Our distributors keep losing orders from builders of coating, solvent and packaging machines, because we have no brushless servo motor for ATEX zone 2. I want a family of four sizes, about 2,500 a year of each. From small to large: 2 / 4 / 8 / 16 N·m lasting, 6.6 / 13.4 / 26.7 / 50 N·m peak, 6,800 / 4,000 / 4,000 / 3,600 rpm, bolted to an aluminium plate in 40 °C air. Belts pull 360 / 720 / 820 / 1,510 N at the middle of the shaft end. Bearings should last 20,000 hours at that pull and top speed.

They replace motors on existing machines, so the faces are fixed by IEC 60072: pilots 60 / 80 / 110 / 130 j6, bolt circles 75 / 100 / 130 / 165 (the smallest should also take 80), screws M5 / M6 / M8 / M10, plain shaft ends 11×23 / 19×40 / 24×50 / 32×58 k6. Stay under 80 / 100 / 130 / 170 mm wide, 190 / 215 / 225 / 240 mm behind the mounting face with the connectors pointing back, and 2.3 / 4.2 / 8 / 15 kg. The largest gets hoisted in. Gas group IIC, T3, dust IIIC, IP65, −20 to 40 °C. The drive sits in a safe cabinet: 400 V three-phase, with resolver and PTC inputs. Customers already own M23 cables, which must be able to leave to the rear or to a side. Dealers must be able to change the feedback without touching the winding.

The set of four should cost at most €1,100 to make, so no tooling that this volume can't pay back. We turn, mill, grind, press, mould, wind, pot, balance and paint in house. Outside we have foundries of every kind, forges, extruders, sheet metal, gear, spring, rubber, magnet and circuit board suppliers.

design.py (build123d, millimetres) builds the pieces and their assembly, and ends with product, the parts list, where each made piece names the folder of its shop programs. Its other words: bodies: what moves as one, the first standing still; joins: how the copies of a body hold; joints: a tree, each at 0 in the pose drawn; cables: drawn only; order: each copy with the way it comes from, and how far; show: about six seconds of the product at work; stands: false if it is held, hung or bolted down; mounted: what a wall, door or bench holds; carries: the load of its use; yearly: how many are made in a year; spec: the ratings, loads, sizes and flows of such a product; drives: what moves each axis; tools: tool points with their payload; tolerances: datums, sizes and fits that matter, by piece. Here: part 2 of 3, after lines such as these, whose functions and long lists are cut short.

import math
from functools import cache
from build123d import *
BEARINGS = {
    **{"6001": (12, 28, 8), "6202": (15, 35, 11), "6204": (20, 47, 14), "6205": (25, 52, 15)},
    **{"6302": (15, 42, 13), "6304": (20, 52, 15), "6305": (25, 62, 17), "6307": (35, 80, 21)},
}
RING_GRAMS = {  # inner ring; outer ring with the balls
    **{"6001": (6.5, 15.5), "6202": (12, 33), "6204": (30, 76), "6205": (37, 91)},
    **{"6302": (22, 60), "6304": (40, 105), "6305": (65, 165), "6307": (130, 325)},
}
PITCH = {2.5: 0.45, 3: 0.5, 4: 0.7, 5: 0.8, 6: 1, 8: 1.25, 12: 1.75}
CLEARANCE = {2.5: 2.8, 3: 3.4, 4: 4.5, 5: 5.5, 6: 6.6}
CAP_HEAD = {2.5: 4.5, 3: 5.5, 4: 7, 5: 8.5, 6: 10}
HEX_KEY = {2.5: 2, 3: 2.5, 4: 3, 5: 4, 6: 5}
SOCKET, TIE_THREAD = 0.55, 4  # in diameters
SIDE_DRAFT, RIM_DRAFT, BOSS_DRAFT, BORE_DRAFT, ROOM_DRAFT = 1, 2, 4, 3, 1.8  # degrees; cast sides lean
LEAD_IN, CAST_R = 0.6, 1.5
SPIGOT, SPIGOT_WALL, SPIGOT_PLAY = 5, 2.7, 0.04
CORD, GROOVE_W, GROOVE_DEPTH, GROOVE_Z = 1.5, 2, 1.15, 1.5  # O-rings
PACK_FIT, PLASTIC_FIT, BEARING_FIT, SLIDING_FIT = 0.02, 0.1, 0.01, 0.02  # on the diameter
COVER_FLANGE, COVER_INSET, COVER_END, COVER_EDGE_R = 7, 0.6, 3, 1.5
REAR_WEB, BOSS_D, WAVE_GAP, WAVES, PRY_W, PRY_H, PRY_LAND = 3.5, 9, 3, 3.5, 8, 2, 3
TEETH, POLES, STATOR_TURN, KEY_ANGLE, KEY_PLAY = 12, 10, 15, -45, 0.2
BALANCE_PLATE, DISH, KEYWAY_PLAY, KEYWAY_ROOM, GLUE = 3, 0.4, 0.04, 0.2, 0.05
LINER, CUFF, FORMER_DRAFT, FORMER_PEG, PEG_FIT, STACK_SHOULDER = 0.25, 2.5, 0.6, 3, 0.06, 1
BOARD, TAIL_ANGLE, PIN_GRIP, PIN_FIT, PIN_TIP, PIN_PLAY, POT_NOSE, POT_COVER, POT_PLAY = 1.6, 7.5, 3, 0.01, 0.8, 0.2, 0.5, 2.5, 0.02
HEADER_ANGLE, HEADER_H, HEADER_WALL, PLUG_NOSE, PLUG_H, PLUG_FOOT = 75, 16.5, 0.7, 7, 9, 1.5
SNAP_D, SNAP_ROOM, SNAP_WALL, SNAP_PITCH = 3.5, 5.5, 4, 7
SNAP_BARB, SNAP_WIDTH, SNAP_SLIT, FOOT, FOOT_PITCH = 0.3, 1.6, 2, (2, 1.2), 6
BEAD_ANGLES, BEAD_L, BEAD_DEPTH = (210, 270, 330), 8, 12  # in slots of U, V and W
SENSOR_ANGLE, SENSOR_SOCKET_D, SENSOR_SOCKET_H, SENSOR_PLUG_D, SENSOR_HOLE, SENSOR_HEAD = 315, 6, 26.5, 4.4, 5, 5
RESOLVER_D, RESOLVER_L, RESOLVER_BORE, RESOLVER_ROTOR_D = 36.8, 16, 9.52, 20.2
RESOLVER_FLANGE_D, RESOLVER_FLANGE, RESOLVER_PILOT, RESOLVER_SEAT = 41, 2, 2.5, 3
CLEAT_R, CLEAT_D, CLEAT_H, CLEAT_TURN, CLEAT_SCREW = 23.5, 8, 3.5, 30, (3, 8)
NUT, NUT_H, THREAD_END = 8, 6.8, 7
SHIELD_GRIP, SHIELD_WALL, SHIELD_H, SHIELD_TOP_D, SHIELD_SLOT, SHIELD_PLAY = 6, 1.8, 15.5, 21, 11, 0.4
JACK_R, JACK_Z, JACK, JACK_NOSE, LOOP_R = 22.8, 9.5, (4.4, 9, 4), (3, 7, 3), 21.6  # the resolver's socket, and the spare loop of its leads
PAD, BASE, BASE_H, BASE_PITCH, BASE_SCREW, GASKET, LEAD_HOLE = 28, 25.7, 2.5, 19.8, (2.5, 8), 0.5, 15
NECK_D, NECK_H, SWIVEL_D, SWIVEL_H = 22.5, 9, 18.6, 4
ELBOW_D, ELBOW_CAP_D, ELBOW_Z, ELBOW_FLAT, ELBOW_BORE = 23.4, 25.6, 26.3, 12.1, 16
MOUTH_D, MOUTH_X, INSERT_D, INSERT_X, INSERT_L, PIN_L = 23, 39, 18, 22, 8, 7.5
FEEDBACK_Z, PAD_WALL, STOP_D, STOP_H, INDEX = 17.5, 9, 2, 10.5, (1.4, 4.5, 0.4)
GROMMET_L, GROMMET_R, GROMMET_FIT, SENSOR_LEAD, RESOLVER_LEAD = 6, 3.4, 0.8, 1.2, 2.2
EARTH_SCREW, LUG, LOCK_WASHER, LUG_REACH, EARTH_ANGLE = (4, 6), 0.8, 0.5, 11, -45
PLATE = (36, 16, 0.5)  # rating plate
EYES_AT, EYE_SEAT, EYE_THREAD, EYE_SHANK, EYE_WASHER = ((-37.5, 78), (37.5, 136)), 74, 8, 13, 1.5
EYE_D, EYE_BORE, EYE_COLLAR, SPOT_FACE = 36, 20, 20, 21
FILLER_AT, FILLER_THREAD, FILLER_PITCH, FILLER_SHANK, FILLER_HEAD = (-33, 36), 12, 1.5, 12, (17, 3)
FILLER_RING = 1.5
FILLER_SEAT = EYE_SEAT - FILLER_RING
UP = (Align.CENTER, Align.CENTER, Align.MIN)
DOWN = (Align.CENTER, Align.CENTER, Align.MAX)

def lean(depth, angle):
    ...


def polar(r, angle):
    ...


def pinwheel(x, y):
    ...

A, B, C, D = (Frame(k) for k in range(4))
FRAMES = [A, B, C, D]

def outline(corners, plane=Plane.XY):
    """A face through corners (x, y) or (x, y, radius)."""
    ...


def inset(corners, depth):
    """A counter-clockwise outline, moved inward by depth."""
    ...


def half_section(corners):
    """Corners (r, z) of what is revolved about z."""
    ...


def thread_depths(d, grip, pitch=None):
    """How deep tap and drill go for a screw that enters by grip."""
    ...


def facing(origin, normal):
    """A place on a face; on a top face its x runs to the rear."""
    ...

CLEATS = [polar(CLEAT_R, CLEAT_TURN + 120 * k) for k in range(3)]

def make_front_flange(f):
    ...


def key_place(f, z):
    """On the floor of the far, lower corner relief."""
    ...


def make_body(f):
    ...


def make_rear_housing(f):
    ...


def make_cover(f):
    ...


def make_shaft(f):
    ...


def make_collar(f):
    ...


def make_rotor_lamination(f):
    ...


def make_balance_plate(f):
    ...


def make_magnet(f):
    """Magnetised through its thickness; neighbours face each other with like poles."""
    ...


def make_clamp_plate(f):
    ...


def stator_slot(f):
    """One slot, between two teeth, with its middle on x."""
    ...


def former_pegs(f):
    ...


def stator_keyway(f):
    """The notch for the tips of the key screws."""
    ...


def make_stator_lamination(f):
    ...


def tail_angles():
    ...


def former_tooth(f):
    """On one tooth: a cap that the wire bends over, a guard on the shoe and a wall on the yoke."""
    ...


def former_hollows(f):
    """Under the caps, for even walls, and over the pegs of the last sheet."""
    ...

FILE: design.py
@cache
def make_coil_former(f):
    """One ring for all twelve teeth, pegged into each end of the stack. The rear one takes the terminal pins."""
    with BuildPart() as former:
        with BuildSketch():
            Circle(f.former_d / 2)
            RegularPolygon(f.slot_floor + GLUE, TEETH, major_radius=False, rotation=180 / TEETH, mode=Mode.SUBTRACT)
        extrude(amount=f.former_base)
        with PolarLocations(0, TEETH):
            add(former_tooth(f))
        with Locations(former_pegs(f)):
            Cylinder((f.interlock[0] + PEG_FIT) / 2, FORMER_PEG, align=DOWN)
        chamfer(former.edges().group_by(Axis.Z)[0], LEAD_IN / 2)
        add(former_hollows(f), mode=Mode.SUBTRACT)
        with Locations([(*polar(f.pin_r, a), f.guard_h) for a in tail_angles()]):
            Cylinder((f.pin_d - PIN_FIT) / 2, PIN_GRIP, align=DOWN, mode=Mode.SUBTRACT)
    return former.part


def pin_length(f):
    return round(PIN_GRIP + f.former_h - f.guard_h + BOARD + PIN_TIP, 1)


@cache
def make_terminal_pin(f):
    with BuildPart() as pin:
        Cylinder(f.pin_d / 2, pin_length(f), align=UP)
    return pin.part


@cache
def make_slot_liner(f):
    """Paper round the inside of one slot, up to its mouth, with a cuff beyond each end of the stack."""
    slot = stator_slot(f)[1:-1]
    with BuildPart() as liner:
        with BuildSketch(Plane.XY.offset(-CUFF)):
            add(outline(slot))
            add(outline(inset(slot, LINER)), mode=Mode.SUBTRACT)
            Rectangle(f.shoe_x + f.slot_floor, f.slot_mouth, mode=Mode.SUBTRACT)
        extrude(amount=f.stack + 2 * CUFF)
    return liner.part


def slot_middle(x):
    """How far out a face that lies x along a tooth meets the middle of the slot."""
    return x / math.cos(math.pi / TEETH)


@cache
def make_slot_wedge(f):
    """A creased strip that shuts the slot behind the shoes and overlaps the liner from tooth to tooth."""
    faces = []
    for x in (f.shoe_x + LINER, f.shoe_x + 2 * LINER):
        edge = Vector(x, f.tooth / 2 + LINER).rotate(Axis.Z, -180 / TEETH)
        faces.append([(edge.X, edge.Y), (slot_middle(x), 0), (edge.X, -edge.Y)])
    with BuildPart() as wedge:
        extrude(outline(faces[1] + faces[0][::-1], Plane.XY.offset(-CUFF)), f.stack + 2 * CUFF)
    return wedge.part


@cache
def make_phase_paper(f):
    """Between two coils of different phases, as high as their end turns."""
    inner, outer = slot_middle(f.coil_span[0]) + GLUE, slot_middle(f.coil_span[1]) - 2 * GLUE
    with BuildPart() as paper:
        with Locations((inner, 0, -f.former_h - POT_NOSE)):
            Box(outer - inner, LINER, f.stack + 2 * f.former_h, align=(Align.MIN, Align.CENTER, Align.MIN))
    return paper.part


def coil_fill(f):
    """The share of a coil's section that is copper; the needle's lane lies outside it."""
    inner, outer = f.coil_span
    return f.turns * math.pi * f.wire**2 / 4 / (outer - inner) / f.coil_build((inner + outer) / 2)


@cache
def coil_outside(f):
    """The turns of one tooth as a solid, with both ends wrapped on their pins."""
    width, length, level = f.tooth + 2 * LINER, f.stack + 2 * f.cap, f.stack + f.guard_h
    pins = [polar(f.pin_r, a) for a in (-TAIL_ANGLE, TAIL_ANGLE)]
    with BuildPart() as coil:
        for x in f.coil_span:
            with BuildSketch(Plane.YZ.offset(x)):
                with Locations((0, f.stack / 2)):
                    RectangleRounded(width + 2 * f.coil_build(x), length + 2 * f.coil_build(x), f.former_r + f.coil_build(x))
        loft(ruled=True)
        with Locations([(x, y, level) for x, y in pins]):
            Cylinder(f.pin_d / 2 + f.wire, 2 * f.wire, align=UP)
        with Locations([Plane((x, y, level + 0.6 * f.wire), z_dir=(1, 0, 0)) for x, y in pins]):
            Cylinder(f.wire / 2, f.coil_span[1] - f.pin_r - 0.5, align=UP)
    return coil.part


@cache
def make_coil(f):
    """Every second tooth is wound the other way round."""
    with BuildPart() as coil:
        add(coil_outside(f))
        with BuildSketch(Plane.YZ):
            with Locations((0, f.stack / 2)):
                RectangleRounded(f.tooth + 2 * LINER, f.stack + 2 * f.cap, f.former_r)
        extrude(amount=f.slot_floor, mode=Mode.SUBTRACT)
        with Locations([(*polar(f.pin_r, a), f.stack + f.guard_h) for a in (-TAIL_ANGLE, TAIL_ANGLE)]):
            Cylinder(f.pin_d / 2, 2 * f.wire, align=UP, mode=Mode.SUBTRACT)
    return coil.part


def header_pins(f):
    """U, V and W, on the board."""
    return [tuple(Vector(f.track_r, way * f.header[0]).rotate(Axis.Z, HEADER_ANGLE - STATOR_TURN))[:2] for way in (1, 0, -1)]


@cache
def make_connection_board(f):
    """Its three notches pass the thermistors, and clock it."""
    with BuildPart() as board:
        with BuildSketch():
            Circle(f.board_d / 2)
            Circle(f.board_bore / 2, mode=Mode.SUBTRACT)
            with Locations([Rot(Z=a - STATOR_TURN) * Pos(X=f.bead_r + f.needle) for a in BEAD_ANGLES]):
                SlotCenterToCenter(2 * f.needle, f.needle + PIN_PLAY, mode=Mode.SUBTRACT)
        extrude(amount=BOARD)
        with Locations([polar(f.pin_r, a) for a in tail_angles()]):
            Hole((f.pin_d + PIN_PLAY) / 2)
        with Locations(header_pins(f)):
            Hole((f.header[1] + PIN_PLAY) / 2)
    return board.part


def header_corners(f, wall=0):
    """One corner is cut off, as a key."""
    x, y = (f.header[0] - 0.4) / 2, (3 * f.header[0] - 1) / 2
    return inset([(x, -y, 1), (x, y, 1), (1.5 - x, y), (-x, y - 1.5), (-x, -y, 1)], wall)


@cache
def make_phase_header(f):
    pitch, pin, _ = f.header
    with BuildPart() as header:
        extrude(outline(header_corners(f)), HEADER_H)
        extrude(outline(header_corners(f, HEADER_WALL), Plane.XY.offset(HEADER_H)), -PLUG_NOSE, mode=Mode.SUBTRACT)
        chamfer(header.faces().sort_by(Axis.Z)[-1].inner_wires()[0].edges(), LEAD_IN / 2)
        with GridLocations(0, pitch, 1, 3):
            Cylinder(pin / 2, BOARD + 0.3, align=DOWN)
    return header.part


@cache
def snap_peg():
    """Two flat-sided arms, with their barbs behind the wall. It floats in its hole."""
    r, barb = SNAP_D / 2 - 0.15, PLUG_FOOT + SNAP_WALL + 0.4
    with BuildPart() as peg:
        revolve(half_section([(0, 0), (r, 0), (r, barb), (SNAP_D / 2 + SNAP_BARB, barb), (r - 0.2, barb + 2.5), (0, barb + 2.5)]), Axis.Z)
        Box(SNAP_WIDTH, SNAP_ROOM, 2 * barb, align=UP, mode=Mode.INTERSECT)
        Box(SNAP_ROOM, SNAP_SLIT, 2 * barb, align=UP, mode=Mode.SUBTRACT)
    return peg.part


@cache
def make_phase_plug(f):
    with BuildPart() as plug:
        extrude(outline(header_corners(f)), PLUG_H)
        extrude(outline(header_corners(f, HEADER_WALL)), -PLUG_NOSE)
        chamfer(plug.faces().sort_by(Axis.Z)[0].edges(), LEAD_IN / 3)
        if not f.lifted:
            with Locations([(0, way * SNAP_PITCH / 2, PLUG_H) for way in (1, -1)]):
                add(snap_peg())
            with Locations((0, 0, PLUG_H)), GridLocations(0, FOOT_PITCH, 1, 3):
                Box(*FOOT, PLUG_FOOT, align=UP)
    return plug.part


@cache
def make_thermistor(f):
    """Three beads in series, each deep in a slot between two coils of its phase, with their leads and socket. From the board's top face."""
    bead, level, top = f.needle / 2 - GLUE, 1, SENSOR_SOCKET_H
    depth, (first, *_, last) = BOARD + f.former_h + BEAD_DEPTH, BEAD_ANGLES
    with BuildPart() as thermistor:
        with BuildSketch(Plane.XZ.rotated((0, 0, first - 2))):
            with Locations((f.bead_r, level)):
                Circle(SENSOR_LEAD / 2)
        revolve(axis=Axis.Z, revolution_arc=last - first + 4)
        with Locations([(*polar(f.bead_r, a), -depth) for a in BEAD_ANGLES]):
            Cylinder(bead, BEAD_L, align=UP)
            Cylinder(SENSOR_LEAD / 3, depth + level, align=UP)
        with Locations(Plane((*polar(f.plug_r, SENSOR_ANGLE), level), z_dir=(*polar(1, SENSOR_ANGLE), 0))):
            Cylinder(SENSOR_LEAD / 3, f.bead_r - f.plug_r, align=UP)
        with Locations(polar(f.plug_r, SENSOR_ANGLE)):
            Cylinder(SENSOR_SOCKET_D / 2, top, align=UP)
        with Locations((*polar(f.plug_r, SENSOR_ANGLE), top)):
            CounterSinkHole(SENSOR_PLUG_D / 2, SENSOR_PLUG_D / 2 + LEAD_IN, PLUG_NOSE, 90)
    return thermistor.part


@cache
def winding(f):
    """The places of what sits on the stack, from its front face, with the first tooth on x."""
    teeth = [Rot(Z=360 / TEETH * k) for k in range(TEETH)]
    slots, board = [tooth * Rot(Z=180 / TEETH) for tooth in teeth], f.stack + f.former_h
    on_board = Pos(Z=board + BOARD) * Rot(Z=-STATOR_TURN)
    return {
        "Slot liner": slots,
        "Coil former": [Rot(X=180), Pos(Z=f.stack)],
        "Terminal pin": [Pos(*polar(f.pin_r, a), f.stack + f.guard_h - PIN_GRIP) for a in tail_angles()],
        "Coil": teeth,
        "Slot wedge": slots,
        "Phase paper": slots[1::2],
        "Connection board": [Pos(Z=board)],
        "Phase header": [on_board * Rot(Z=HEADER_ANGLE) * Pos(X=f.track_r)],
        "Thermistor": [on_board],
    }


@cache
def make_potting(f):
    """Resin, cast under vacuum round a mandrel once the stack is in the body. It bonds the winding to the body and takes its heat there,
    encloses every live joint, and fills the keyway round the key screws."""
    bore, narrow, seat = f.stator_bore / 2, f.board_bore / 2 - 1, f.stator_d / 2 - POT_PLAY
    front, step, nose = f.body_bore / 2 - POT_PLAY, f.step_r - POT_PLAY, -f.former_h - POT_NOSE
    ledge = (f.power_at[2] - LEAD_HOLE / 2 if f.lifted else f.body_end - SPIGOT) - 0.2 - f.stack_z
    neck, end = f.stack + f.guard_h - 1, f.pot_end - f.stack_z
    makers = make_slot_liner, make_coil_former, make_terminal_pin, coil_outside, make_slot_wedge, make_phase_paper, make_connection_board, make_phase_header, make_thermistor
    with BuildPart() as potting:
        revolve(half_section([(bore, nose), (front, nose), (front, -f.step), (step, -f.step), (step, 0), (bore, 0)]), Axis.Z)
        revolve(half_section([(bore, f.stack), (seat, f.stack), (seat, ledge), (f.pot_r, ledge), (f.pot_r, end), (narrow, end), (narrow, neck), (bore, neck)]), Axis.Z)
        if f.lifted:  # a skirt out to the filling hole
            revolve(half_section([(front - 3, nose), (front - 3, FILLER_AT[1] - FILLER_THREAD / 2 - f.stack_z), (front, FILLER_AT[1] - FILLER_THREAD / 2 - f.stack_z), (front, nose)]), Axis.Z)
        with BuildSketch():
            with PolarLocations(0, TEETH, 180 / TEETH):
                Polygon(*stator_slot(f), align=None)
            Polygon(*stator_keyway(f), align=None)
            Circle(seat, mode=Mode.INTERSECT)
            Circle(bore, mode=Mode.SUBTRACT)
        extrude(amount=f.stack)
        with Locations([Rot(Z=-STATOR_TURN) * key_place(f, z - f.stack_z) for z in f.key_z]):
            Cylinder(f.key_screw[0] / 2, f.key_screw[1] + 1, align=DOWN, mode=Mode.SUBTRACT)
        add([p * make(f) for make, places in zip(makers, winding(f).values()) for p in places], mode=Mode.SUBTRACT)
    return max(potting.solids(), key=lambda solid: solid.volume)  # the closed hollows under the formers stay empty


# ---------------------------------------------------------------- tie screws


def tie_blank(f):
    """The shank, on which the thread is rolled."""
    return round(f.tie - 0.65 * PITCH[f.tie], 2)


def tie_head(f):
    """Corners (r, z) from the shank to the top."""
    shank, head = tie_blank(f) / 2, CAP_HEAD[f.tie] / 2
    return [(shank, -0.2), (shank + 0.2, 0), (head, 0), (head, 0.9 * f.tie), (head - 0.1 * f.tie, f.tie), (0, f.tie)]


@cache
def make_tie_screw(f):
    """Longer than ISO 4762 goes, with its head."""
    r, shank, tip = f.tie / 2, tie_blank(f) / 2, -f.tie_length
    with BuildPart() as screw:
        revolve(half_section([(0, tip), (r, tip), (r, tip + TIE_THREAD * f.tie), (shank, tip + TIE_THREAD * f.tie), *tie_head(f)]), Axis.Z)
        with BuildSketch(Plane.XY.offset(f.tie)):
            RegularPolygon(HEX_KEY[f.tie] / 2, 6, major_radius=False)
        extrude(amount=-SOCKET * f.tie, mode=Mode.SUBTRACT)
    return screw.part


# ---------------------------------------------------------------- pieces that all frames share


def shield_corners():
    r, top = (RESOLVER_D - PLASTIC_FIT) / 2, SHIELD_TOP_D / 2
    outside = [(r + SHIELD_WALL, 0), (r + SHIELD_WALL - lean(SHIELD_GRIP + 2, BORE_DRAFT), SHIELD_GRIP + 2, 2), (top, SHIELD_H, 2), (0, SHIELD_H)]
    inside = [(0, SHIELD_H - 1.4), (top - 0.4, SHIELD_H - 1.4, 1), (r - 1.1, SHIELD_GRIP + 2, 1), (r - 0.9, SHIELD_GRIP), (r, SHIELD_GRIP, 0.4), (r, LEAD_IN), (r + LEAD_IN / 2, 0)]
    return outside, inside


@cache
def shield_slot():
    with BuildPart() as slot:
        with BuildSketch():
            with Locations((RESOLVER_D / 2 - 4, 0)):
                Rectangle(12, SHIELD_SLOT, align=(Align.MIN, Align.CENTER))
        extrude(amount=SHIELD_H, taper=BORE_DRAFT)
    return slot.part


@cache
def make_resolver_shield():
    outside, inside = shield_corners()
    with BuildPart() as shield:
        revolve(half_section(outside + inside), Axis.Z)
        add(shield_slot(), mode=Mode.SUBTRACT)
    return shield.part


PLATE_R = 1.5


@cache
def make_rating_plate():
    with BuildPart() as plate:
        with BuildSketch():
            RectangleRounded(*PLATE[:2], PLATE_R)
        extrude(amount=PLATE[2])
    return plate.part


# ---------------------------------------------------------------- bought parts


@cache
def make_ring(corners):
    with BuildPart() as ring:
        revolve(half_section(corners), Axis.Z)
    return ring.part


def ball_track(r, w):
    return (r, 0.28 * w), (r - 0.1 * w, 0.42 * w), (r - 0.1 * w, 0.58 * w), (r, 0.72 * w)


def make_inner_ring(bearing):
    bore, d, w = BEARINGS[bearing]
    r, race = bore / 2, (bore + 0.32 * (d - bore)) / 2
    return make_ring(((r + 0.4, 0), (race, 0), *ball_track(race, w), (race, w), (r + 0.4, w), (r, w - 0.4), (r, 0.4)))


def make_outer_ring(bearing):
    """The outer ring, with the balls behind their shields."""
    bore, d, w = BEARINGS[bearing]
    r, shield, race = d / 2, (bore + 0.32 * (d - bore)) / 2 + 0.05, (bore + 0.7 * (d - bore)) / 2
    return make_ring(((shield, 0.4), (race, 0.4), (race, 0), (r - 0.4, 0), (r, 0.4), (r, w - 0.4), (r - 0.4, w), (race, w), (race, w - 0.4), (shield, w - 0.4), *ball_track(shield, w)[::-1]))


def make_shaft_seal(f):
    """A rubber-cased ring, open to the inside, with its lip on the collar."""
    r, lip, w = f.seal_d / 2 + 0.1, f.collar_d / 2, f.seal_width
    return make_ring(((lip + 0.5, 0), (r, 0), (r, w - 0.5), (r - 0.5, w), (r - 1.5, w), (r - 1.5, 1.3), (lip + 1.6, 1.3), (lip + 1.6, w - 1), (lip + 0.5, w - 1), (lip - 0.15, w - 1.8), (lip + 0.5, w - 3)))


def oring(seat_d):
    """The stock size that is stretched by one or two per cent in its groove."""
    return {"bought": f"O-ring {math.floor(0.99 * (seat_d - 2 * GROOVE_DEPTH))} x {CORD}, FKM", "material": "rubber FKM", "finish": "black rubber"}


@cache
def make_oring(seat_d):
    with BuildPart() as ring:
        Torus((seat_d + CORD) / 2 - GROOVE_DEPTH, CORD / 2)
    return ring.part


@cache
def make_wave_washer(f):
    """Two turns of waved strip, crest to crest, pressed down to 0.2 over the gap that they work in."""
    strip, width = f.wave[:2]
    r, rise, halves = f.rear_d / 2 - 0.5, (WAVE_GAP + 0.2 - 2 * strip - GLUE) / 2, round(2 * WAVES)
    upper = rise + strip + GLUE
    peaks = [rise * (k % 2) for k in range(halves)] + [upper + rise * (k % 2) for k in range(halves, 2 * halves)]
    path = [(180 / WAVES * (k + t / 4), a + (b - a) * (1 - math.cos(math.pi * t / 4)) / 2) for k, (a, b) in enumerate(zip(peaks, peaks[1:] + peaks[-1:])) for t in range(4)][:-3]
    rims = [Edge.make_spline([Vector(*polar(x, a), z + lift) for a, lift in path], parameters=list(range(len(path)))) for x, z in ((r, 0), (r, strip), (r - width, strip), (r - width, 0))]
    sides = [Face.make_surface_from_curves(a, b) for a, b in zip(rims, rims[1:] + rims[:1])]
    with BuildPart() as washer:
        add(Solid(Shell(sides + [Face(Wire.make_polygon([rim @ end for rim in rims])) for end in (0, 1)])).fix())
    return washer.part


@cache
def make_resolver_stator():
    """With a keyed socket on its side."""
    r, bore, rim, top = RESOLVER_D / 2, RESOLVER_ROTOR_D / 2 + 0.3, RESOLVER_FLANGE_D / 2, RESOLVER_PILOT + RESOLVER_FLANGE
    with BuildPart() as stator:
        add(make_ring(((bore, 0), (r - 0.4, 0), (r, 0.4), (r, RESOLVER_PILOT), (rim, RESOLVER_PILOT), (rim, top), (r, top), (r, RESOLVER_L - 0.4), (r - 0.4, RESOLVER_L), (r - 2.5, RESOLVER_L), (r - 2.5, RESOLVER_L - 1), (bore, RESOLVER_L - 1))))
        with Locations((JACK_R + JACK[0] / 2, 0, JACK_Z)):
            Box(2 * JACK[0], *JACK[1:], align=(Align.MAX, Align.CENTER, Align.MIN))
        with Locations((JACK_R, 0, JACK_Z + JACK[2])):
            Box(*JACK_NOSE, align=DOWN, mode=Mode.SUBTRACT)
    return stator.part


@cache
def make_resolver_plug():
    with BuildPart() as plug:
        Box(*JACK, align=UP)
        Box(*JACK_NOSE, align=DOWN)
        chamfer(plug.faces().sort_by(Axis.Z)[0].edges(), LEAD_IN / 2)
    return plug.part


def make_resolver_rotor():
    r, bore = RESOLVER_ROTOR_D / 2, RESOLVER_BORE / 2
    return make_ring(((bore + 0.3, 0), (r, 0), (r, 7), (r - 2, 7), (r - 2, 9), (r, 9), (r, RESOLVER_L), (bore, RESOLVER_L), (bore, 0.3)))


@cache
def make_cleat():
    """It stands on its heel, so that the screw presses its toe on the resolver's flange."""
    with BuildPart() as cleat:
        Cylinder(CLEAT_D / 2, CLEAT_H, align=UP)
        with Locations((RESOLVER_FLANGE_D / 2 + 0.3 - CLEAT_R, 0)):
            Box(CLEAT_D, CLEAT_D, RESOLVER_FLANGE, align=(Align.MAX, Align.CENTER, Align.MIN), mode=Mode.SUBTRACT)
        with Locations((CLEAT_D / 2 - 1.5, 0)):
            Box(CLEAT_D, CLEAT_D, 0.5, align=(Align.MAX, Align.CENTER, Align.MIN), mode=Mode.SUBTRACT)
        Hole(CLEARANCE[CLEAT_SCREW[0]] / 2)
    return cleat.part


@cache
def make_screw(d, length, kind="cap"):
    """ISO 4762 cap screw, ISO 7380 button head or ISO 7045 pan head."""
    head, high = {"cap": (CAP_HEAD[d], d), "button": (1.9 * d, 0.55 * d), "pan": (2 * d, 0.775 * d)}[kind]
    top = [(head / 2, 0.9 * high), (0.45 * head, high)] if kind == "cap" else [(head / 2, 0.3 * high), (0.42 * head, 0.7 * high), (0.28 * head, high)]
    with BuildPart() as screw:
        revolve(half_section([(0, -length), (0.38 * d, -length), (d / 2, 0.12 * d - length), (d / 2, 0), (head / 2, 0), *top, (0, high)]), Axis.Z)
        with BuildSketch(Plane.XY.offset(high)):
            if kind == "pan":
                Rectangle(d, d / 4)
                Rectangle(d / 4, d)
            else:
                RegularPolygon({"cap": 0.4, "button": 0.32}[kind] * d, 6, major_radius=False)
        extrude(amount=-0.55 * high, mode=Mode.SUBTRACT)
    return screw.part


@cache
def make_set_screw(d, length):
    """ISO 4026."""
    with BuildPart() as screw:
        revolve(half_section([(0, -length), (0.38 * d, -length), (d / 2, 0.12 * d - length), (d / 2, 0), (0, 0)]), Axis.Z)
        with BuildSketch():
            RegularPolygon(d / 4, 6, major_radius=False)
        extrude(amount=-0.65 * d, mode=Mode.SUBTRACT)
    return screw.part


def make_washer(bore, d, thick):
    return make_ring(((bore / 2, 0), (d / 2, 0), (d / 2, thick), (bore / 2, thick)))


@cache
def make_nut():
    with BuildPart() as nut:
        with BuildSketch():
            RegularPolygon(6.5, 6, major_radius=False)
        extrude(amount=NUT_H)
        revolve(half_section([(NUT / 2, 0), (6.4, 0), (8, 1), (8, NUT_H - 1), (6.4, NUT_H), (NUT / 2, NUT_H)]), Axis.Z, mode=Mode.INTERSECT)
    return nut.part


@cache
def make_earth_lug():
    with BuildPart() as lug:
        with BuildSketch():
            Circle(4)
            Rectangle(LUG_REACH - 2, 3, align=(Align.MIN, Align.CENTER))
            Circle(2.15, mode=Mode.SUBTRACT)
        extrude(amount=LUG)
        with Locations(Plane((5.5, 0, 1.8), z_dir=(1, 0, 0))):
            Cylinder(1.7, LUG_REACH - 5.5, align=UP)
    return lug.part


def make_sensor_plug():
    """Its nose passes the rear housing's wall and latches in the thermistors' socket."""
    r, head, tip = SENSOR_PLUG_D / 2, SENSOR_SOCKET_D / 2, -(SPIGOT + REAR_WEB + PLUG_FOOT + PLUG_NOSE)
    return make_ring(((0, tip), (r - LEAD_IN, tip), (r, tip + LEAD_IN), (r, 0.3), (head, 0.3), (head, SENSOR_HEAD), (0, SENSOR_HEAD)))


@cache
def make_stop_screw():
    """One screw of a power receptacle has a slotted pin on its head."""
    d, length = BASE_SCREW
    head, pin = CAP_HEAD[d] / 2, STOP_D / 2
    with BuildPart() as screw:
        revolve(half_section([(0, -length), (0.38 * d, -length), (d / 2, 0.12 * d - length), (d / 2, 0), (head, 0), (head, 0.9 * d), (0.9 * head, d), (pin, d), (pin, STOP_H), (0, STOP_H)]), Axis.Z)
        with Locations((0, 0, STOP_H)):
            Box(STOP_D, STOP_D / 5, STOP_D / 2, align=DOWN, mode=Mode.SUBTRACT)
    return screw.part


def grommet_holes(count):
    return [polar(GROMMET_R, 90 + 360 / count * k) for k in range(count)]


@cache
def make_grommet(*leads):
    """Squeezed into the hole under a receptacle, it grips the leads, so that turning the elbow doesn't pull on their joints."""
    with BuildPart() as grommet:
        Cylinder((LEAD_HOLE + GROMMET_FIT) / 2, GROMMET_L, align=DOWN)
        for d, hole in zip(leads, grommet_holes(len(leads))):
            with Locations(hole):
                Hole(d / 2)
    return grommet.part


def base_outline():
    with BuildSketch() as sketch:
        RectangleRounded(BASE, BASE, 2.5)
        Circle(LEAD_HOLE / 2, mode=Mode.SUBTRACT)
        with GridLocations(BASE_PITCH, BASE_PITCH, 2, 2):
            Circle(CLEARANCE[BASE_SCREW[0]] / 2, mode=Mode.SUBTRACT)
    return sketch.sketch


@cache
def make_gasket():
    """At its free thickness."""
    with BuildPart() as gasket:
        extrude(base_outline(), GASKET + 0.1)
    return gasket.part


@cache
def make_receptacle_base():
    bore, neck, swivel, top = LEAD_HOLE / 2, NECK_D / 2, SWIVEL_D / 2, NECK_H + SWIVEL_H
    with BuildPart() as base:
        extrude(base_outline(), BASE_H)
        revolve(half_section([(bore, BASE_H), (neck, BASE_H), (neck, NECK_H - 0.4), (neck - 0.4, NECK_H), (swivel, NECK_H), (swivel, top - 0.5), (swivel - 0.5, top), (bore, top)]), Axis.Z)
    return base.part


def mitred(d, start, end):
    """A round bar that rises from z = start and turns through a mitre toward x = end."""
    with BuildPart() as bar:
        with BuildLine():
            Polyline((0, 0, start), (0, 0, ELBOW_Z), (end, 0, ELBOW_Z))
        with BuildSketch(Plane.XY.offset(start)):
            Circle(d / 2)
        sweep(transition=Transition.RIGHT)
    return bar.part


@cache
def make_receptacle_elbow():
    """The swivelling shell, with its cap, latches, index rib, collar and M23 x 1 mouth."""
    along, collar, mouth = Plane((0, 0, ELBOW_Z), x_dir=(0, 0, 1), z_dir=(1, 0, 0)), ELBOW_CAP_D / 2 - 0.2, MOUTH_D / 2
    with BuildPart() as elbow:
        add(mitred(ELBOW_CAP_D, NECK_H + 1, 15))
        extrude(outline([(-15, NECK_H), (-15, NECK_H + 3), (-5, NECK_H + 4, 8), (7, ELBOW_Z - 5, 8), (20, ELBOW_Z - 4), (20, NECK_H)], Plane.XZ), 15, both=True, mode=Mode.SUBTRACT)
        add(mitred(ELBOW_D, NECK_H, 20))
        barrel = [(0, 17), (collar - 0.6, 17), (collar, 18), (collar, 26.5), (collar - 0.6, 27.5), (mouth - 1, 27.5), (mouth - 1, 29), (mouth, 29.6), (mouth, MOUTH_X - 0.8), (mouth - 0.8, MOUTH_X), (0, MOUTH_X)]
        add(make_ring(tuple(barrel)).moved(along.location))
        with Locations([(14.4, way * (ELBOW_D / 2 - 1), ELBOW_Z) for way in (1, -1)]):
            Box(2.6, 3.6, 15)
        with Locations((0, 0, ELBOW_Z + ELBOW_FLAT)):
            Box(2 * MOUTH_X, 2 * collar, 5, align=UP, mode=Mode.SUBTRACT)
        with Locations((ELBOW_FLAT - INDEX[0], 0, ELBOW_Z + ELBOW_FLAT - INDEX[2])):
            Box(*INDEX[:2], 2 * INDEX[2], align=UP)
        with Locations((-ELBOW_FLAT, 0, ELBOW_Z)):
            Box(5, 2 * collar, 2 * ELBOW_Z, align=(Align.MAX, Align.CENTER, Align.CENTER), mode=Mode.SUBTRACT)
        add(mitred(ELBOW_BORE, NECK_H, MOUTH_X), mode=Mode.SUBTRACT)
        with Locations((0, 0, NECK_H)):
            Cylinder(SWIVEL_D / 2, SWIVEL_H + 0.3, align=UP, mode=Mode.SUBTRACT)
        with Locations(along.offset(INSERT_X)):
            Cylinder(INSERT_D / 2, MOUTH_X, align=UP, mode=Mode.SUBTRACT)
    return elbow.part


@cache
def make_insert(pins):
    """A keyed insert with 6 power pins or 12 signal pins."""
    with BuildPart() as insert:
        Cylinder(INSERT_D / 2, INSERT_L, align=UP)
        with Locations((0, 0, INSERT_L)):
            for r, count in {6: [(5, 6)], 12: [(6, 9), (2.2, 3)]}[pins]:
                with PolarLocations(r, count):
                    Cylinder(6 / pins, PIN_L, align=UP)
            with Locations((INSERT_D / 2 - 1, 0)):
                Box(1.6, 1.6, PIN_L, align=UP)
    return insert.part


@cache
def make_lifting_eye():
    """DIN 580."""
    collar, r = EYE_COLLAR / 2, EYE_THREAD / 2
    with BuildPart() as eye:
        revolve(half_section([(0, -EYE_SHANK), (r - 0.8, -EYE_SHANK), (r, 0.8 - EYE_SHANK), (r, 0), (collar, 0), (collar - 0.5, 4, 2), (4, 6.5), (0, 6.5)]), Axis.Z)
        with Locations((0, 0, EYE_D / 2 - 0.4)):
            Torus((EYE_D + EYE_BORE) / 4, (EYE_D - EYE_BORE) / 4, rotation=(90, 0, 0))
    return eye.part


@cache
def make_filler_plug():
    """DIN 908."""
    (head, high), r = FILLER_HEAD, FILLER_THREAD / 2
    with BuildPart() as plug:
        revolve(half_section([(0, -FILLER_SHANK), (r - 1, -FILLER_SHANK), (r, 1 - FILLER_SHANK), (r, 0), (head / 2, 0), (head / 2, high, 0.8), (0, high)]), Axis.Z)
        with BuildSketch(Plane.XY.offset(high)):
            RegularPolygon(3, 6, major_radius=False)
        extrude(amount=-7, mode=Mode.SUBTRACT)
    return plug.part


# ---------------------------------------------------------------- where the pieces lie


def motor(f):
    """From a motor's own axes to the floor's: its shaft points to -x."""
    return Pos(*f.stands_at, f.half) * Plane.YZ.location


def receptacles(f):
    """The pads of the power and of the feedback receptacle."""
    return [facing(f.power_at, (0, 1, 0)), facing((*f.feedback_at, f.rear_end + FEEDBACK_Z), (0, 1, 0))]


def phase_plug(f):
    return Rot(Z=HEADER_ANGLE) * Pos(f.track_r, 0, f.plug_z)


def earth_lug(f):
    """The lug points at the hole under the power receptacle; on D it points away, for a loop of spare lead."""
    x = f.power_at[0]
    aim = math.degrees(math.atan2(math.sqrt(f.room_r**2 - x * x) - 8, x - f.earth_x)) * (-1 if f.lifted else 1)
    return facing((f.earth_x, 0, f.body_end + f.earth_z), (0, 0, -1)) * Rot(Z=-aim)

@cache
def layout(f):
    """The places of the copies of each kind of piece in one motor."""
    def at(z, points=((0, 0),)):
        return [Pos(x, y, z) for x, y in points]

    stack = Pos(Z=f.stack_z) * Rot(Z=STATOR_TURN)
    rear_z, deck, back, groove = f.body_end + f.rear_z, f.body_end + f.deck, f.rear_end + f.cover_length, GROOVE_Z + GROOVE_W / 2
    bases = [pad * Pos(Z=GASKET) for pad in receptacles(f)]
    base_heads = [base * Pos(x, y, BASE_H) for base in bases for x, y in pinwheel(BASE_PITCH / 2, BASE_PITCH / 2)]
    inserts = [base * Pos(INSERT_X, 0, ELBOW_Z) * Rot(Y=90) for base in bases]
    eyes = [facing((x, EYE_SEAT, z), (0, 1, 0)) for x, z in EYES_AT if f.lifted]
    earths = [earth_lug(f) * Pos(Z=LUG)] + at(back + LUG, [f.outer_earth])
    filler = [facing((FILLER_AT[0], FILLER_SEAT, FILLER_AT[1]), (0, 1, 0))] * f.lifted
    places = {
        "Front flange": at(0),
        "Body": at(f.flange),
        "Rear housing": at(f.body_end),
        "Cover": at(f.rear_end),
        "Shaft": at(0),
        "Collar": at(f.collar_z),
        "Clamp plate": at(f.front_end),
        "Stator lamination": [stack * Pos(Z=f.sheet * k) for k in range(f.sheets)],
        **{kind: [stack * p for p in spots] for kind, spots in winding(f).items()},
        "Potting": [stack],
        "Phase plug": [phase_plug(f)],
        "Rotor lamination": [Pos(Z=f.stack_z + f.sheet * k) for k in range(f.sheets)],
        "Magnet": [Rot(Z=360 / POLES * k) * Pos(f.magnet_top, 0, f.stack_z) for k in range(POLES)],
        "Balance plate": at(f.plate_z - DISH) + at(f.stack_end),
        "Front bearing inner ring": at(f.front_z),
        "Front bearing outer ring": at(f.front_z),
        "Rear bearing inner ring": at(rear_z),
        "Rear bearing outer ring": at(rear_z),
        "Wave washer": at(rear_z + f.rear_w - 0.2),
        "Shaft seal": at(f.seal_z),
        "Flange O-ring": at(f.flange + groove),
        "Body O-ring": at(f.body_end - groove),
        "Cover O-ring": at(f.rear_end + groove),
        "Clamp screw with thread lock": at(f.front_end + f.clamp_plate, f.clamp_screws),
        "Key screw with thread sealant": [key_place(f, z) for z in f.key_z],
        "Tie screw": at(f.tie_seat, f.ties),
        "Cover screw": at(f.rear_end + COVER_FLANGE, f.cover_screws),
        "Power lead grommet": receptacles(f)[:1],
        "Resolver stator": at(f.resolver_z),
        "Resolver rotor": at(f.resolver_z),
        "Resolver nut with thread lock": at(f.resolver_z + RESOLVER_L),
        "Resolver cleat": [Rot(Z=CLEAT_TURN + 120 * k) * Pos(CLEAT_R, 0, deck) for k in range(len(CLEATS))],
        "Cleat screw with thread lock": at(deck + CLEAT_H, CLEATS),
        "Resolver shield": at(f.resolver_z + RESOLVER_L - SHIELD_GRIP),
        "Resolver plug": at(f.resolver_z + JACK_Z + JACK[2], [(JACK_R, 0)]),
        "Thermistor plug": at(deck, [polar(f.plug_r, SENSOR_ANGLE)]),
        "Earth lug": [earth_lug(f)],
        "Earth washer": at(back, [f.outer_earth]),
        "Earth lock washer": earths,
        "Earth screw": [earth * Pos(Z=LOCK_WASHER) for earth in earths],
        "Rating plate": at(back, [(0, PLATE[1] / 2)]),
        "Feedback lead grommet": receptacles(f)[1:],
        "Receptacle gasket": receptacles(f),
        "Receptacle base": bases,
        "Receptacle screw with thread lock": [p for k, p in enumerate(base_heads) if k != f.stop_corner],
        "Receptacle stop screw": [base_heads[f.stop_corner]],
        "Receptacle elbow": bases,
        "Power insert": inserts[:1],
        "Feedback insert": inserts[1:],
        "Eye washer": eyes,
        "Lifting eye": [eye * Pos(Z=EYE_WASHER) for eye in eyes],
        "Filler sealing ring": filler,
        "Filler plug": [ring * Pos(Z=FILLER_RING) for ring in filler],
    }
    return {kind: [motor(f) * p for p in spots] for kind, spots in places.items()}


def placed(kind, *frames):
    return [p for f in FRAMES if f in frames or not frames for p in layout(f)[kind]]


if __name__ == "__main__":
    assembly = Compound(children=[
        *[p * make_front_flange(A) for p in placed("Front flange", A)],  # Front flange A
        *[p * make_body(A) for p in placed("Body", A)],  # Body A
        *[p * make_rear_housing(A) for p in placed("Rear housing", A)],  # Rear housing A
        *[p * make_cover(A) for p in placed("Cover", A)],  # Cover A
        *[p * make_shaft(A) for p in placed("Shaft", A)],  # Shaft A
        *[p * make_collar(A) for p in placed("Collar", A)],  # Collar A
        *[p * make_clamp_plate(A) for p in placed("Clamp plate", A)],  # Clamp plate A
        *[p * make_stator_lamination(A) for p in placed("Stator lamination", A)],  # Stator lamination A
        *[p * make_slot_liner(A) for p in placed("Slot liner", A)],  # Slot liner A
        *[p * make_coil_former(A) for p in placed("Coil former", A)],  # Coil former A
        *[p * make_terminal_pin(A) for p in placed("Terminal pin", A)],  # Terminal pin A
        *[p * make_coil(A) for p in placed("Coil", A)],  # Coil A
        *[p * make_slot_wedge(A) for p in placed("Slot wedge", A)],  # Slot wedge A
        *[p * make_phase_paper(A) for p in placed("Phase paper", A)],  # Phase paper A
        *[p * make_connection_board(A) for p in placed("Connection board", A)],  # Connection board A
        *[p * make_phase_header(A) for p in placed("Phase header", A)],  # Phase header A
        *[p * make_thermistor(A) for p in placed("Thermistor", A)],  # Thermistor A
        *[p * make_potting(A) for p in placed("Potting", A)],  # Potting A
        *[p * make_phase_plug(A) for p in placed("Phase plug", A)],  # Phase plug A
        *[p * make_rotor_lamination(A) for p in placed("Rotor lamination", A)],  # Rotor lamination A
        *[p * make_magnet(A) for p in placed("Magnet", A)],  # Magnet A
        *[p * make_balance_plate(A) for p in placed("Balance plate", A)],  # Balance plate A
        *[p * make_inner_ring(A.front_bearing) for p in placed("Front bearing inner ring", A)],  # Front bearing inner ring A
        *[p * make_outer_ring(A.front_bearing) for p in placed("Front bearing outer ring", A)],  # Front bearing outer ring A
        *[p * make_inner_ring(A.rear_bearing) for p in placed("Rear bearing inner ring", A)],  # Rear bearing inner ring A
        *[p * make_outer_ring(A.rear_bearing) for p in placed("Rear bearing outer ring", A)],  # Rear bearing outer ring A
        *[p * make_wave_washer(A) for p in placed("Wave washer", A)],  # Wave washer A
        *[p * make_shaft_seal(A) for p in placed("Shaft seal", A)],  # Shaft seal A
        *[p * make_oring(A.front_seat_d) for p in placed("Flange O-ring", A)],  # Flange O-ring A
        *[p * make_oring(A.stator_d) for p in placed("Body O-ring", A)],  # Body O-ring A
        *[p * make_oring(A.cover_seat_d) for p in placed("Cover O-ring", A)],  # Cover O-ring A
        *[p * make_screw(A.clamp_screw, A.clamp_screw_length, "button") for p in placed("Clamp screw with thread lock", A)],  # Clamp screw with thread lock A
        *[p * make_set_screw(*A.key_screw) for p in placed("Key screw with thread sealant", A)],  # Key screw with thread sealant A
        *[p * make_tie_screw(A) for p in placed("Tie screw", A)],  # Tie screw A
        *[p * make_screw(A.cover_screw, A.cover_screw_length) for p in placed("Cover screw", A)],  # Cover screw A
        *[p * make_grommet(*[A.lead_d] * 4) for p in placed("Power lead grommet", A)],  # Power lead grommet A
        *[p * make_front_flange(B) for p in placed("Front flange", B)],  # Front flange B
        *[p * make_body(B) for p in placed("Body", B)],  # Body B
        *[p * make_rear_housing(B) for p in placed("Rear housing", B)],  # Rear housing B
        *[p * make_cover(B) for p in placed("Cover", B)],  # Cover B
        *[p * make_shaft(B) for p in placed("Shaft", B)],  # Shaft B
        *[p * make_collar(B) for p in placed("Collar", B)],  # Collar B
        *[p * make_clamp_plate(B) for p in placed("Clamp plate", B)],  # Clamp plate B
        *[p * make_stator_lamination(B) for p in placed("Stator lamination", B)],  # Stator lamination B
        *[p * make_slot_liner(B) for p in placed("Slot liner", B)],  # Slot liner B
        *[p * make_coil_former(B) for p in placed("Coil former", B)],  # Coil former B
        *[p * make_terminal_pin(B) for p in placed("Terminal pin", B)],  # Terminal pin B
        *[p * make_coil(B) for p in placed("Coil", B)],  # Coil B
        *[p * make_slot_wedge(B) for p in placed("Slot wedge", B)],  # Slot wedge B
        *[p * make_phase_paper(B) for p in placed("Phase paper", B)],  # Phase paper B
        *[p * make_connection_board(B) for p in placed("Connection board", B)],  # Connection board B
        *[p * make_phase_header(B) for p in placed("Phase header", B)],  # Phase header B
        *[p * make_thermistor(B) for p in placed("Thermistor", B)],  # Thermistor B
        *[p * make_potting(B) for p in placed("Potting", B)],  # Potting B
        *[p * make_phase_plug(B) for p in placed("Phase plug", B)],  # Phase plug B
        *[p * make_rotor_lamination(B) for p in placed("Rotor lamination", B)],  # Rotor lamination B
        *[p * make_magnet(B) for p in placed("Magnet", B)],  # Magnet B
        *[p * make_balance_plate(B) for p in placed("Balance plate", B)],  # Balance plate B
        *[p * make_inner_ring(B.front_bearing) for p in placed("Front bearing inner ring", B)],  # Front bearing inner ring B
        *[p * make_outer_ring(B.front_bearing) for p in placed("Front bearing outer ring", B)],  # Front bearing outer ring B
        *[p * make_inner_ring(B.rear_bearing) for p in placed("Rear bearing inner ring", B)],  # Rear bearing inner ring B
        *[p * make_outer_ring(B.rear_bearing) for p in placed("Rear bearing outer ring", B)],  # Rear bearing outer ring B
        *[p * make_wave_washer(B) for p in placed("Wave washer", B)],  # Wave washer B
        *[p * make_shaft_seal(B) for p in placed("Shaft seal", B)],  # Shaft seal B
        *[p * make_oring(B.front_seat_d) for p in placed("Flange O-ring", B)],  # Flange O-ring B
        *[p * make_oring(B.stator_d) for p in placed("Body O-ring", B)],  # Body O-ring B
        *[p * make_oring(B.cover_seat_d) for p in placed("Cover O-ring", B)],  # Cover O-ring B
        *[p * make_screw(B.clamp_screw, B.clamp_screw_length, "button") for p in placed("Clamp screw with thread lock", B)],  # Clamp screw with thread lock B
        *[p * make_set_screw(*B.key_screw) for p in placed("Key screw with thread sealant", B)],  # Key screw with thread sealant B
        *[p * make_tie_screw(B) for p in placed("Tie screw", B)],  # Tie screw B
        *[p * make_screw(B.cover_screw, B.cover_screw_length) for p in placed("Cover screw", B)],  # Cover screw B
        *[p * make_grommet(*[B.lead_d] * 4) for p in placed("Power lead grommet", B)],  # Power lead grommet B
        *[p * make_front_flange(C) for p in placed("Front flange", C)],  # Front flange C
        *[p * make_body(C) for p in placed("Body", C)],  # Body C
        *[p * make_rear_housing(C) for p in placed("Rear housing", C)],  # Rear housing C
        *[p * make_cover(C) for p in placed("Cover", C, D)],  # Cover C
        *[p * make_shaft(C) for p in placed("Shaft", C)],  # Shaft C
        *[p * make_collar(C) for p in placed("Collar", C)],  # Collar C
        *[p * make_clamp_plate(C) for p in placed("Clamp plate", C)],  # Clamp plate C
        *[p * make_stator_lamination(C) for p in placed("Stator lamination", C)],  # Stator lamination C
        *[p * make_slot_liner(C) for p in placed("Slot liner", C)],  # Slot liner C
        *[p * make_coil_former(C) for p in placed("Coil former", C)],  # Coil former C
        *[p * make_terminal_pin(C) for p in placed("Terminal pin", C)],  # Terminal pin C
        *[p * make_coil(C) for p in placed("Coil", C)],  # Coil C
        *[p * make_slot_wedge(C) for p in placed("Slot wedge", C)],  # Slot wedge C
        *[p * make_phase_paper(C) for p in placed("Phase paper", C)],  # Phase paper C
        *[p * make_connection_board(C) for p in placed("Connection board", C)],  # Connection board C
        *[p * make_phase_header(C) for p in placed("Phase header", C)],  # Phase header C
        *[p * make_thermistor(C) for p in placed("Thermistor", C)],  # Thermistor C
        *[p * make_potting(C) for p in placed("Potting", C)],  # Potting C
        *[p * make_phase_plug(C) for p in placed("Phase plug", C)],  # Phase plug C
        *[p * make_rotor_lamination(C) for p in placed("Rotor lamination", C)],  # Rotor lamination C
        *[p * make_magnet(C) for p in placed("Magnet", C)],  # Magnet C
        *[p * make_balance_plate(C) for p in placed("Balance plate", C)],  # Balance plate C
        *[p * make_inner_ring(C.front_bearing) for p in placed("Front bearing inner ring", C)],  # Front bearing inner ring C
        *[p * make_outer_ring(C.front_bearing) for p in placed("Front bearing outer ring", C)],  # Front bearing outer ring C
        *[p * make_inner_ring(C.rear_bearing) for p in placed("Rear bearing inner ring", C)],  # Rear bearing inner ring C
        *[p * make_outer_ring(C.rear_bearing) for p in placed("Rear bearing outer ring", C)],  # Rear bearing outer ring C
        *[p * make_wave_washer(C) for p in placed("Wave washer", C)],  # Wave washer C
        *[p * make_shaft_seal(C) for p in placed("Shaft seal", C)],  # Shaft seal C
        *[p * make_oring(C.front_seat_d) for p in placed("Flange O-ring", C)],  # Flange O-ring C
        *[p * make_oring(C.stator_d) for p in placed("Body O-ring", C)],  # Body O-ring C
        *[p * make_oring(C.cover_seat_d) for p in placed("Cover O-ring", C)],  # Cover O-ring C
        *[p * make_screw(C.clamp_screw, C.clamp_screw_length, "button") for p in placed("Clamp screw with thread lock", C)],  # Clamp screw with thread lock C
        *[p * make_set_screw(*C.key_screw) for p in placed("Key screw with thread sealant", C)],  # Key screw with thread sealant C
        *[p * make_tie_screw(C) for p in placed("Tie screw", C)],  # Tie screw C
        *[p * make_screw(C.cover_screw, C.cover_screw_length) for p in placed("Cover screw", C)],  # Cover screw C
        *[p * make_grommet(*[C.lead_d] * 4) for p in placed("Power lead grommet", C)],  # Power lead grommet C
        *[p * make_front_flange(D) for p in placed("Front flange", D)],  # Front flange D
        *[p * make_body(D) for p in placed("Body", D)],  # Body D
        *[p * make_rear_housing(D) for p in placed("Rear housing", D)],  # Rear housing D
        *[p * make_shaft(D) for p in placed("Shaft", D)],  # Shaft D
        *[p * make_collar(D) for p in placed("Collar", D)],  # Collar D
        *[p * make_clamp_plate(D) for p in placed("Clamp plate", D)],  # Clamp plate D
        *[p * make_stator_lamination(D) for p in placed("Stator lamination", D)],  # Stator lamination D
        *[p * make_slot_liner(D) for p in placed("Slot liner", D)],  # Slot liner D
        *[p * make_coil_former(D) for p in placed("Coil former", D)],  # Coil former D
        *[p * make_terminal_pin(D) for p in placed("Terminal pin", D)],  # Terminal pin D
        *[p * make_coil(D) for p in placed("Coil", D)],  # Coil D
        *[p * make_slot_wedge(D) for p in placed("Slot wedge", D)],  # Slot wedge D
        *[p * make_phase_paper(D) for p in placed("Phase paper", D)],  # Phase paper D
        *[p * make_connection_board(D) for p in placed("Connection board", D)],  # Connection board D
        *[p * make_phase_header(D) for p in placed("Phase header", D)],  # Phase header D
        *[p * make_thermistor(D) for p in placed("Thermistor", D)],  # Thermistor D
        *[p * make_potting(D) for p in placed("Potting", D)],  # Potting D
        *[p * make_phase_plug(D) for p in placed("Phase plug", D)],  # Phase plug D
        *[p * make_rotor_lamination(D) for p in placed("Rotor lamination", D)],  # Rotor lamination D
        *[p * make_magnet(D) for p in placed("Magnet", D)],  # Magnet D
        *[p * make_balance_plate(D) for p in placed("Balance plate", D)],  # Balance plate D
        *[p * make_inner_ring(D.front_bearing) for p in placed("Front bearing inner ring", D)],  # Front bearing inner ring D
        *[p * make_outer_ring(D.front_bearing) for p in placed("Front bearing outer ring", D)],  # Front bearing outer ring D
        *[p * make_inner_ring(D.rear_bearing) for p in placed("Rear bearing inner ring", D)],  # Rear bearing inner ring D
        *[p * make_outer_ring(D.rear_bearing) for p in placed("Rear bearing outer ring", D)],  # Rear bearing outer ring D
        *[p * make_wave_washer(D) for p in placed("Wave washer", D)],  # Wave washer D
        *[p * make_shaft_seal(D) for p in placed("Shaft seal", D)],  # Shaft seal D
        *[p * make_oring(D.front_seat_d) for p in placed("Flange O-ring", D)],  # Flange O-ring D
        *[p * make_oring(D.stator_d) for p in placed("Body O-ring", D)],  # Body O-ring D
        *[p * make_oring(D.cover_seat_d) for p in placed("Cover O-ring", D)],  # Cover O-ring D
        *[p * make_screw(D.clamp_screw, D.clamp_screw_length, "button") for p in placed("Clamp screw with thread lock", D)],  # Clamp screw with thread lock D
        *[p * make_set_screw(*D.key_screw) for p in placed("Key screw with thread sealant", D)],  # Key screw with thread sealant D
        *[p * make_tie_screw(D) for p in placed("Tie screw", D)],  # Tie screw D
        *[p * make_screw(D.cover_screw, D.cover_screw_length) for p in placed("Cover screw", D)],  # Cover screw D
        *[p * make_grommet(*[D.lead_d] * 4) for p in placed("Power lead grommet", D)],  # Power lead grommet D
        *[p * make_resolver_stator() for p in placed("Resolver stator")],  # Resolver stator
        *[p * make_resolver_rotor() for p in placed("Resolver rotor")],  # Resolver rotor
        *[p * make_nut() for p in placed("Resolver nut with thread lock")],  # Resolver nut with thread lock
        *[p * make_cleat() for p in placed("Resolver cleat")],  # Resolver cleat
        *[p * make_screw(*CLEAT_SCREW) for p in placed("Cleat screw with thread lock")],  # Cleat screw with thread lock
        *[p * make_resolver_shield() for p in placed("Resolver shield")],  # Resolver shield
        *[p * make_resolver_plug() for p in placed("Resolver plug")],  # Resolver plug
        *[p * make_sensor_plug() for p in placed("Thermistor plug")],  # Thermistor plug
        *[p * make_earth_lug() for p in placed("Earth lug")],  # Earth lug
        *[p * make_washer(4.3, 9, LUG) for p in placed("Earth washer")],  # Earth washer
        *[p * make_washer(4.3, 8, LOCK_WASHER) for p in placed("Earth lock washer")],  # Earth lock washer
        *[p * make_screw(*EARTH_SCREW, "pan") for p in placed("Earth screw")],  # Earth screw
        *[p * make_rating_plate() for p in placed("Rating plate")],  # Rating plate
        *[p * make_grommet(SENSOR_LEAD, RESOLVER_LEAD) for p in placed("Feedback lead grommet")],  # Feedback lead grommet
        *[p * make_gasket() for p in placed("Receptacle gasket")],  # Receptacle gasket
        *[p * make_receptacle_base() for p in placed("Receptacle base")],  # Receptacle base
        *[p * make_screw(*BASE_SCREW) for p in placed("Receptacle screw with thread lock")],  # Receptacle screw with thread lock
        *[p * make_stop_screw() for p in placed("Receptacle stop screw")],  # Receptacle stop screw
        *[p * make_receptacle_elbow() for p in placed("Receptacle elbow")],  # Receptacle elbow
        *[p * make_insert(6) for p in placed("Power insert")],  # Power insert
        *[p * make_insert(12) for p in placed("Feedback insert")],  # Feedback insert
        *[p * make_washer(8.4, EYE_COLLAR, EYE_WASHER) for p in placed("Eye washer")],  # Eye washer
        *[p * make_lifting_eye() for p in placed("Lifting eye")],  # Lifting eye
        *[p * make_washer(12.2, 16, FILLER_RING) for p in placed("Filler sealing ring")],  # Filler sealing ring
        *[p * make_filler_plug() for p in placed("Filler plug")],  # Filler plug
    ])

# ---------------------------------------------------------------- product

SHARED = list(layout(A))[list(layout(A)).index("Resolver stator"):]
ROTOR = ["Shaft", "Collar", "Rotor lamination", "Magnet", "Balance plate", "Front bearing inner ring", "Rear bearing inner ring", "Resolver rotor", "Resolver nut with thread lock"]
BACK, FORE, ABOVE = [1, 0, 0], [-1, 0, 0], [0, 0, 1]


def piece(f, kind):
    return kind if kind in SHARED else f"{kind} {f.cover_of if kind == 'Cover' else f.name}"


def copies(f, kind):
    before = sum(len(layout(g)[kind]) for g in FRAMES[: FRAMES.index(f)] if piece(g, kind) == piece(f, kind))
    return [f"{piece(f, kind)}-{before + k + 1}" for k in range(len(layout(f)[kind]))]


def one(f, kind):
    return copies(f, kind)[0]


def point(f, x, y, z):
    return [round(v, 2) for v in (motor(f) * Pos(x, y, z)).position]


def male(d, pitch, length, threaded=None):
    return [{"male": True, "d": d, "pitch": pitch, "from": [0, 0, (threaded or length) - length], "to": [0, 0, -length]}]


def pieces_of(f):
    def bearing(size, ring):
        name = "deep groove ball bearing {}-2Z C3, {} x {} x {}, high-temperature grease".format(size, *BEARINGS[size])
        return {"bought": name, "material": "bearing steel 100Cr6", "finish": "steel", "grams": RING_GRAMS[size][ring == "outer"]}

    made = {
        "Front flange": ("aluminium A356", "aluminium"),
        "Body": ("aluminium 6063-T6", "#1b1c21 paint"),
        "Rear housing": ("aluminium A356", "#1b1c21 paint"),
        "Cover": ("aluminium A356", "#1b1c21 paint"),
        "Shaft": ("steel C45", "steel"),
        "Collar": ("bearing steel 100Cr6", "steel"),
        "Clamp plate": ("spring steel", "blackened steel"),
        "Tie screw": ("bolt steel 23MnB4", "blackened steel"),
        "Stator lamination": (f"electrical steel {f.steel}", "steel"),
        "Coil former": ("PPS-GF40", "black plastic"),
        "Connection board": ("FR4", "green plastic"),
        "Rotor lamination": (f"electrical steel {f.steel}", "steel"),
        "Balance plate": ("stainless steel 304", "stainless steel"),
        "Resolver shield": ("PA6-GF30", "black plastic"),
        "Rating plate": ("aluminium 5052-H32", "aluminium"),
    }
    kinds = {kind: {"folder": piece(f, kind).lower().replace(" ", "_"), "material": material, "finish": finish} for kind, (material, finish) in made.items()}
    kinds["Tie screw"]["threads"] = male(f.tie, PITCH[f.tie], f.tie_length, TIE_THREAD * f.tie)
    kinds["Front flange"]["threads"] = [{"male": False, "d": f.tie, "pitch": PITCH[f.tie], "from": [x, y, f.flange], "to": [x, y, f.flange - thread_depths(f.tie, f.tie_grip)[0]]} for x, y in f.ties]
    receptacle = "M23 x 1 right-angle receptacle, IP67, rotatable with its own friction, flange 25.7 square"
    resolver, plated = "frameless resolver, size 15, two poles, 7 V 10 kHz", "#8c9ca3 paint"
    paper, socket = {"material": "card", "finish": "#e6dcc0 plastic", "flexible": True}, {"material": "PPS-GF40", "finish": "white plastic"}
    phases = "three-pole keyed blind-mate {}, pitch {}, 630 V {} A, 200 C".format("{}", *f.header[::2])
    kinds |= {
        "Coil": {"bought": f"enamelled copper winding wire {f.wire} mm, class H: {f.turns} turns on the tooth", "material": "copper", "finish": "copper", "grams": round(make_coil(f).volume * coil_fill(f) * 0.0089, 1)},
        "Slot liner": {"bought": f"aramid slot paper {LINER} mm, class H, creased from the roll", **paper},
        "Slot wedge": {"bought": f"aramid slot closure {LINER} mm, class H, creased from the roll", **paper},
        "Phase paper": {"bought": f"aramid phase paper {LINER} mm, class H, cut from the roll", **paper},
        "Terminal pin": {"bought": f"tinned bobbin pin {f.pin_d} x {pin_length(f)} with a knurled foot", "material": "phosphor bronze", "finish": "zinc steel"},
        "Potting": {"bought": "filled epoxy potting resin, class H, 1 W/m K", "material": "bakelite", "finish": "#7a3b22 plastic"},
        "Phase header": {"bought": phases.format("board header"), **socket},
        "Phase plug": {"bought": phases.format("plug" if f.lifted else "plug with floating snap pegs"), **socket},
        "Magnet": {"bought": f"NdFeB block magnet N42UH {f.magnet_depth} x {f.magnet} x {f.magnet_length}, nickel plated", "material": "steel", "finish": "chrome", "grams": round(make_magnet(f).volume * 0.0075, 1)},
        "Front bearing inner ring": bearing(f.front_bearing, "inner"),
        "Front bearing outer ring": bearing(f.front_bearing, "outer"),
        "Rear bearing inner ring": bearing(f.rear_bearing, "inner"),
        "Rear bearing outer ring": bearing(f.rear_bearing, "outer"),
        "Wave washer": {"bought": f"crest-to-crest wave spring washer, two turns, for a {f.rear_d} mm bearing seat, free height {f.wave[2]}, {f.wave[3]} N at {WAVE_GAP}", "material": "spring steel", "finish": "blackened steel", "flexible": True},
        "Shaft seal": {"bought": f"radial shaft seal {f.collar_d} x {f.seal_d} x {f.seal_width}, FKM, greased", "material": "rubber FKM", "finish": "black rubber"},
        "Flange O-ring": oring(f.front_seat_d),
        "Body O-ring": oring(f.stator_d),
        "Cover O-ring": oring(f.cover_seat_d),
        "Clamp screw with thread lock": {"bought": f"ISO7380 M{f.clamp_screw}x{f.clamp_screw_length}"},
        "Key screw with thread sealant": {"bought": "ISO4026 M{}x{}".format(*f.key_screw)},
        "Cover screw": {"bought": f"ISO4762 M{f.cover_screw}x{f.cover_screw_length}", "finish": "zinc steel" if f is B else "blackened steel"},
        "Resolver stator": {"bought": resolver, "material": "steel", "finish": "stainless steel", "grams": 62},
        "Resolver rotor": {"bought": resolver, "material": "steel", "finish": "copper", "grams": 24},
        "Resolver nut with thread lock": {"bought": f"ISO4032 M{NUT}"},
        "Resolver cleat": {"bought": "synchro clamp cleat for M3", "material": "stainless steel 303", "finish": "stainless steel"},
        "Cleat screw with thread lock": {"bought": "ISO4762 M{}x{}".format(*CLEAT_SCREW)},
        "Thermistor": {"bought": "PTC thermistor triplet DIN 44082, 150 C, sleeved for 2.5 kV, with a two-pole keyed socket", "material": "PPS-GF40", "finish": "blue plastic"},
        "Thermistor plug": {"bought": "two-pole keyed latching plug, 200 C", **socket},
        "Resolver plug": {"bought": "six-pole keyed latching plug, 200 C", **socket},
        "Earth lug": {"bought": "crimp ring terminal DIN 46234 M4, tinned", "material": "copper", "finish": "zinc steel"},
        "Earth washer": {"bought": "ISO7089 M4"},
        "Earth lock washer": {"bought": "serrated lock washer DIN 6798 A4.3", "material": "spring steel", "finish": "zinc steel"},
        "Earth screw": {"bought": "ISO7045 M{}x{}".format(*EARTH_SCREW)},
        "Power lead grommet": {"bought": f"slit multi-hole strain relief insert {LEAD_HOLE} x {GROMMET_L}, four holes of {f.lead_d}", "material": "silicone", "finish": "black rubber"},
        "Feedback lead grommet": {"bought": f"slit multi-hole strain relief insert {LEAD_HOLE} x {GROMMET_L}, holes of {SENSOR_LEAD} and {RESOLVER_LEAD}", "material": "silicone", "finish": "black rubber"},
        "Receptacle gasket": {"bought": f"flange gasket for M23 receptacle, FKM, {GASKET + 0.1} thick", "material": "rubber FKM", "finish": "black rubber"},
        "Receptacle base": {"bought": receptacle, "material": "zinc", "finish": "zinc steel", "grams": 21},
        "Receptacle screw with thread lock": {"bought": "ISO4762 M{}x{}".format(*BASE_SCREW), "finish": "zinc steel"},
        "Receptacle stop screw": {"bought": "stop screw M{}x{} for M23 receptacle".format(*BASE_SCREW), "material": "steel", "finish": "zinc steel", "threads": male(BASE_SCREW[0], PITCH[BASE_SCREW[0]], BASE_SCREW[1])},
        "Receptacle elbow": {"bought": receptacle, "material": "zinc", "finish": plated, "grams": 70},
        "Power insert": {"bought": "M23 power connector insert, 6 pins, 630 V 30 A", "material": "PBT-GF30 V0", "finish": "black plastic", "grams": 6},
        "Feedback insert": {"bought": "M23 signal connector insert, 12 pins, 160 V 7 A", "material": "PBT-GF30 V0", "finish": "black plastic", "grams": 5},
        "Eye washer": {"bought": f"wide washer 8.4 x {EYE_COLLAR} x {EYE_WASHER}", "material": "steel", "finish": "blackened steel"},
        "Lifting eye": {"bought": f"lifting eye bolt DIN 580 M{EYE_THREAD}", "material": "steel", "finish": "#1b1c21 paint", "grams": 55, "threads": male(EYE_THREAD, PITCH[EYE_THREAD], EYE_SHANK)},
        "Filler sealing ring": {"bought": f"sealing ring DIN 7603 A 12 x 16 x {FILLER_RING}", "material": "aluminium 1050-H14", "finish": "aluminium"},
        "Filler plug": {"bought": "screw plug DIN 908 M12 x 1.5", "material": "steel", "finish": "#1b1c21 paint", "threads": male(FILLER_THREAD, FILLER_PITCH, FILLER_SHANK)},
    }
    return {piece(f, kind): kinds[kind] for kind in layout(f) if layout(f)[kind]}


def swivels(f):
    """The base, elbow and insert of each receptacle."""
    inserts = one(f, "Power insert"), one(f, "Feedback insert")
    return dict(zip((f"power swivel {f.name}", f"feedback swivel {f.name}"), zip(copies(f, "Receptacle base"), copies(f, "Receptacle elbow"), inserts)))


def joints_of(f):
    joints = [{"name": f"shaft {f.name}", "type": "hinge", "on": "frame", "moves": f"rotor {f.name}", "at": point(f, 0, 0, f.front_z + f.front_w / 2), "axis": BACK}]
    for (name, (base, elbow, _)), pad, swing in zip(swivels(f).items(), receptacles(f), f.swing):
        joints.append({"name": name, "type": "hinge", "on": "frame", "moves": name, "at": point(f, *(pad * Pos(Z=NECK_H)).position), "axis": ABOVE, "range": list(swing), "holds_by": [base, elbow]})
    return joints


def joins_of(f):
    def join(a, b, how):
        return [[copy, one(f, b), how] for copy in copies(f, a)]

    stator, rotor, formers, pins = (copies(f, kind) for kind in ("Stator lamination", "Rotor lamination", "Coil former", "Terminal pin"))
    joins = join("Stator lamination", "Body", "press") + join("Rotor lamination", "Shaft", "press")
    joins += [[a, b, "press"] for pack in (stator, rotor) for a, b in zip(pack, pack[1:])]  # the interlocks
    for kind in ("Balance plate", "Collar", "Front bearing inner ring", "Rear bearing inner ring"):
        joins += join(kind, "Shaft", "press")
    joins += [[formers[0], stator[0], "press"], [formers[1], stator[-1], "press"]] + [[pin, formers[1], "press"] for pin in pins]
    joins += [[copies(f, "Coil")[k // 2], pin, "solder"] for k, pin in enumerate(pins)] + join("Terminal pin", "Connection board", "solder") + join("Phase header", "Connection board", "solder")
    for kind in ("Body", "Slot liner", "Coil", "Slot wedge", "Phase paper", "Connection board", "Thermistor"):
        joins += join(kind, "Potting", "glue")
    joins += [[magnet, rotor[0], "glue"] for magnet in copies(f, "Magnet")]  # and to every other lamination
    joins += join("Shaft seal", "Front flange", "press") + join("Resolver shield", "Resolver stator", "press")
    joins += join("Power lead grommet", "Body" if f.lifted else "Rear housing", "press") + join("Feedback lead grommet", "Cover", "press")
    joins += join("Phase plug", "Phase header", "press") if f.lifted else join("Phase plug", "Rear housing", "snap")
    joins += join("Thermistor plug", "Thermistor", "press") + join("Resolver plug", "Resolver stator", "press") + join("Rating plate", "Cover", "glue")
    return joins + [[insert, elbow, "press"] for _, elbow, insert in swivels(f).values()]  # they click in, on latches inside the shell
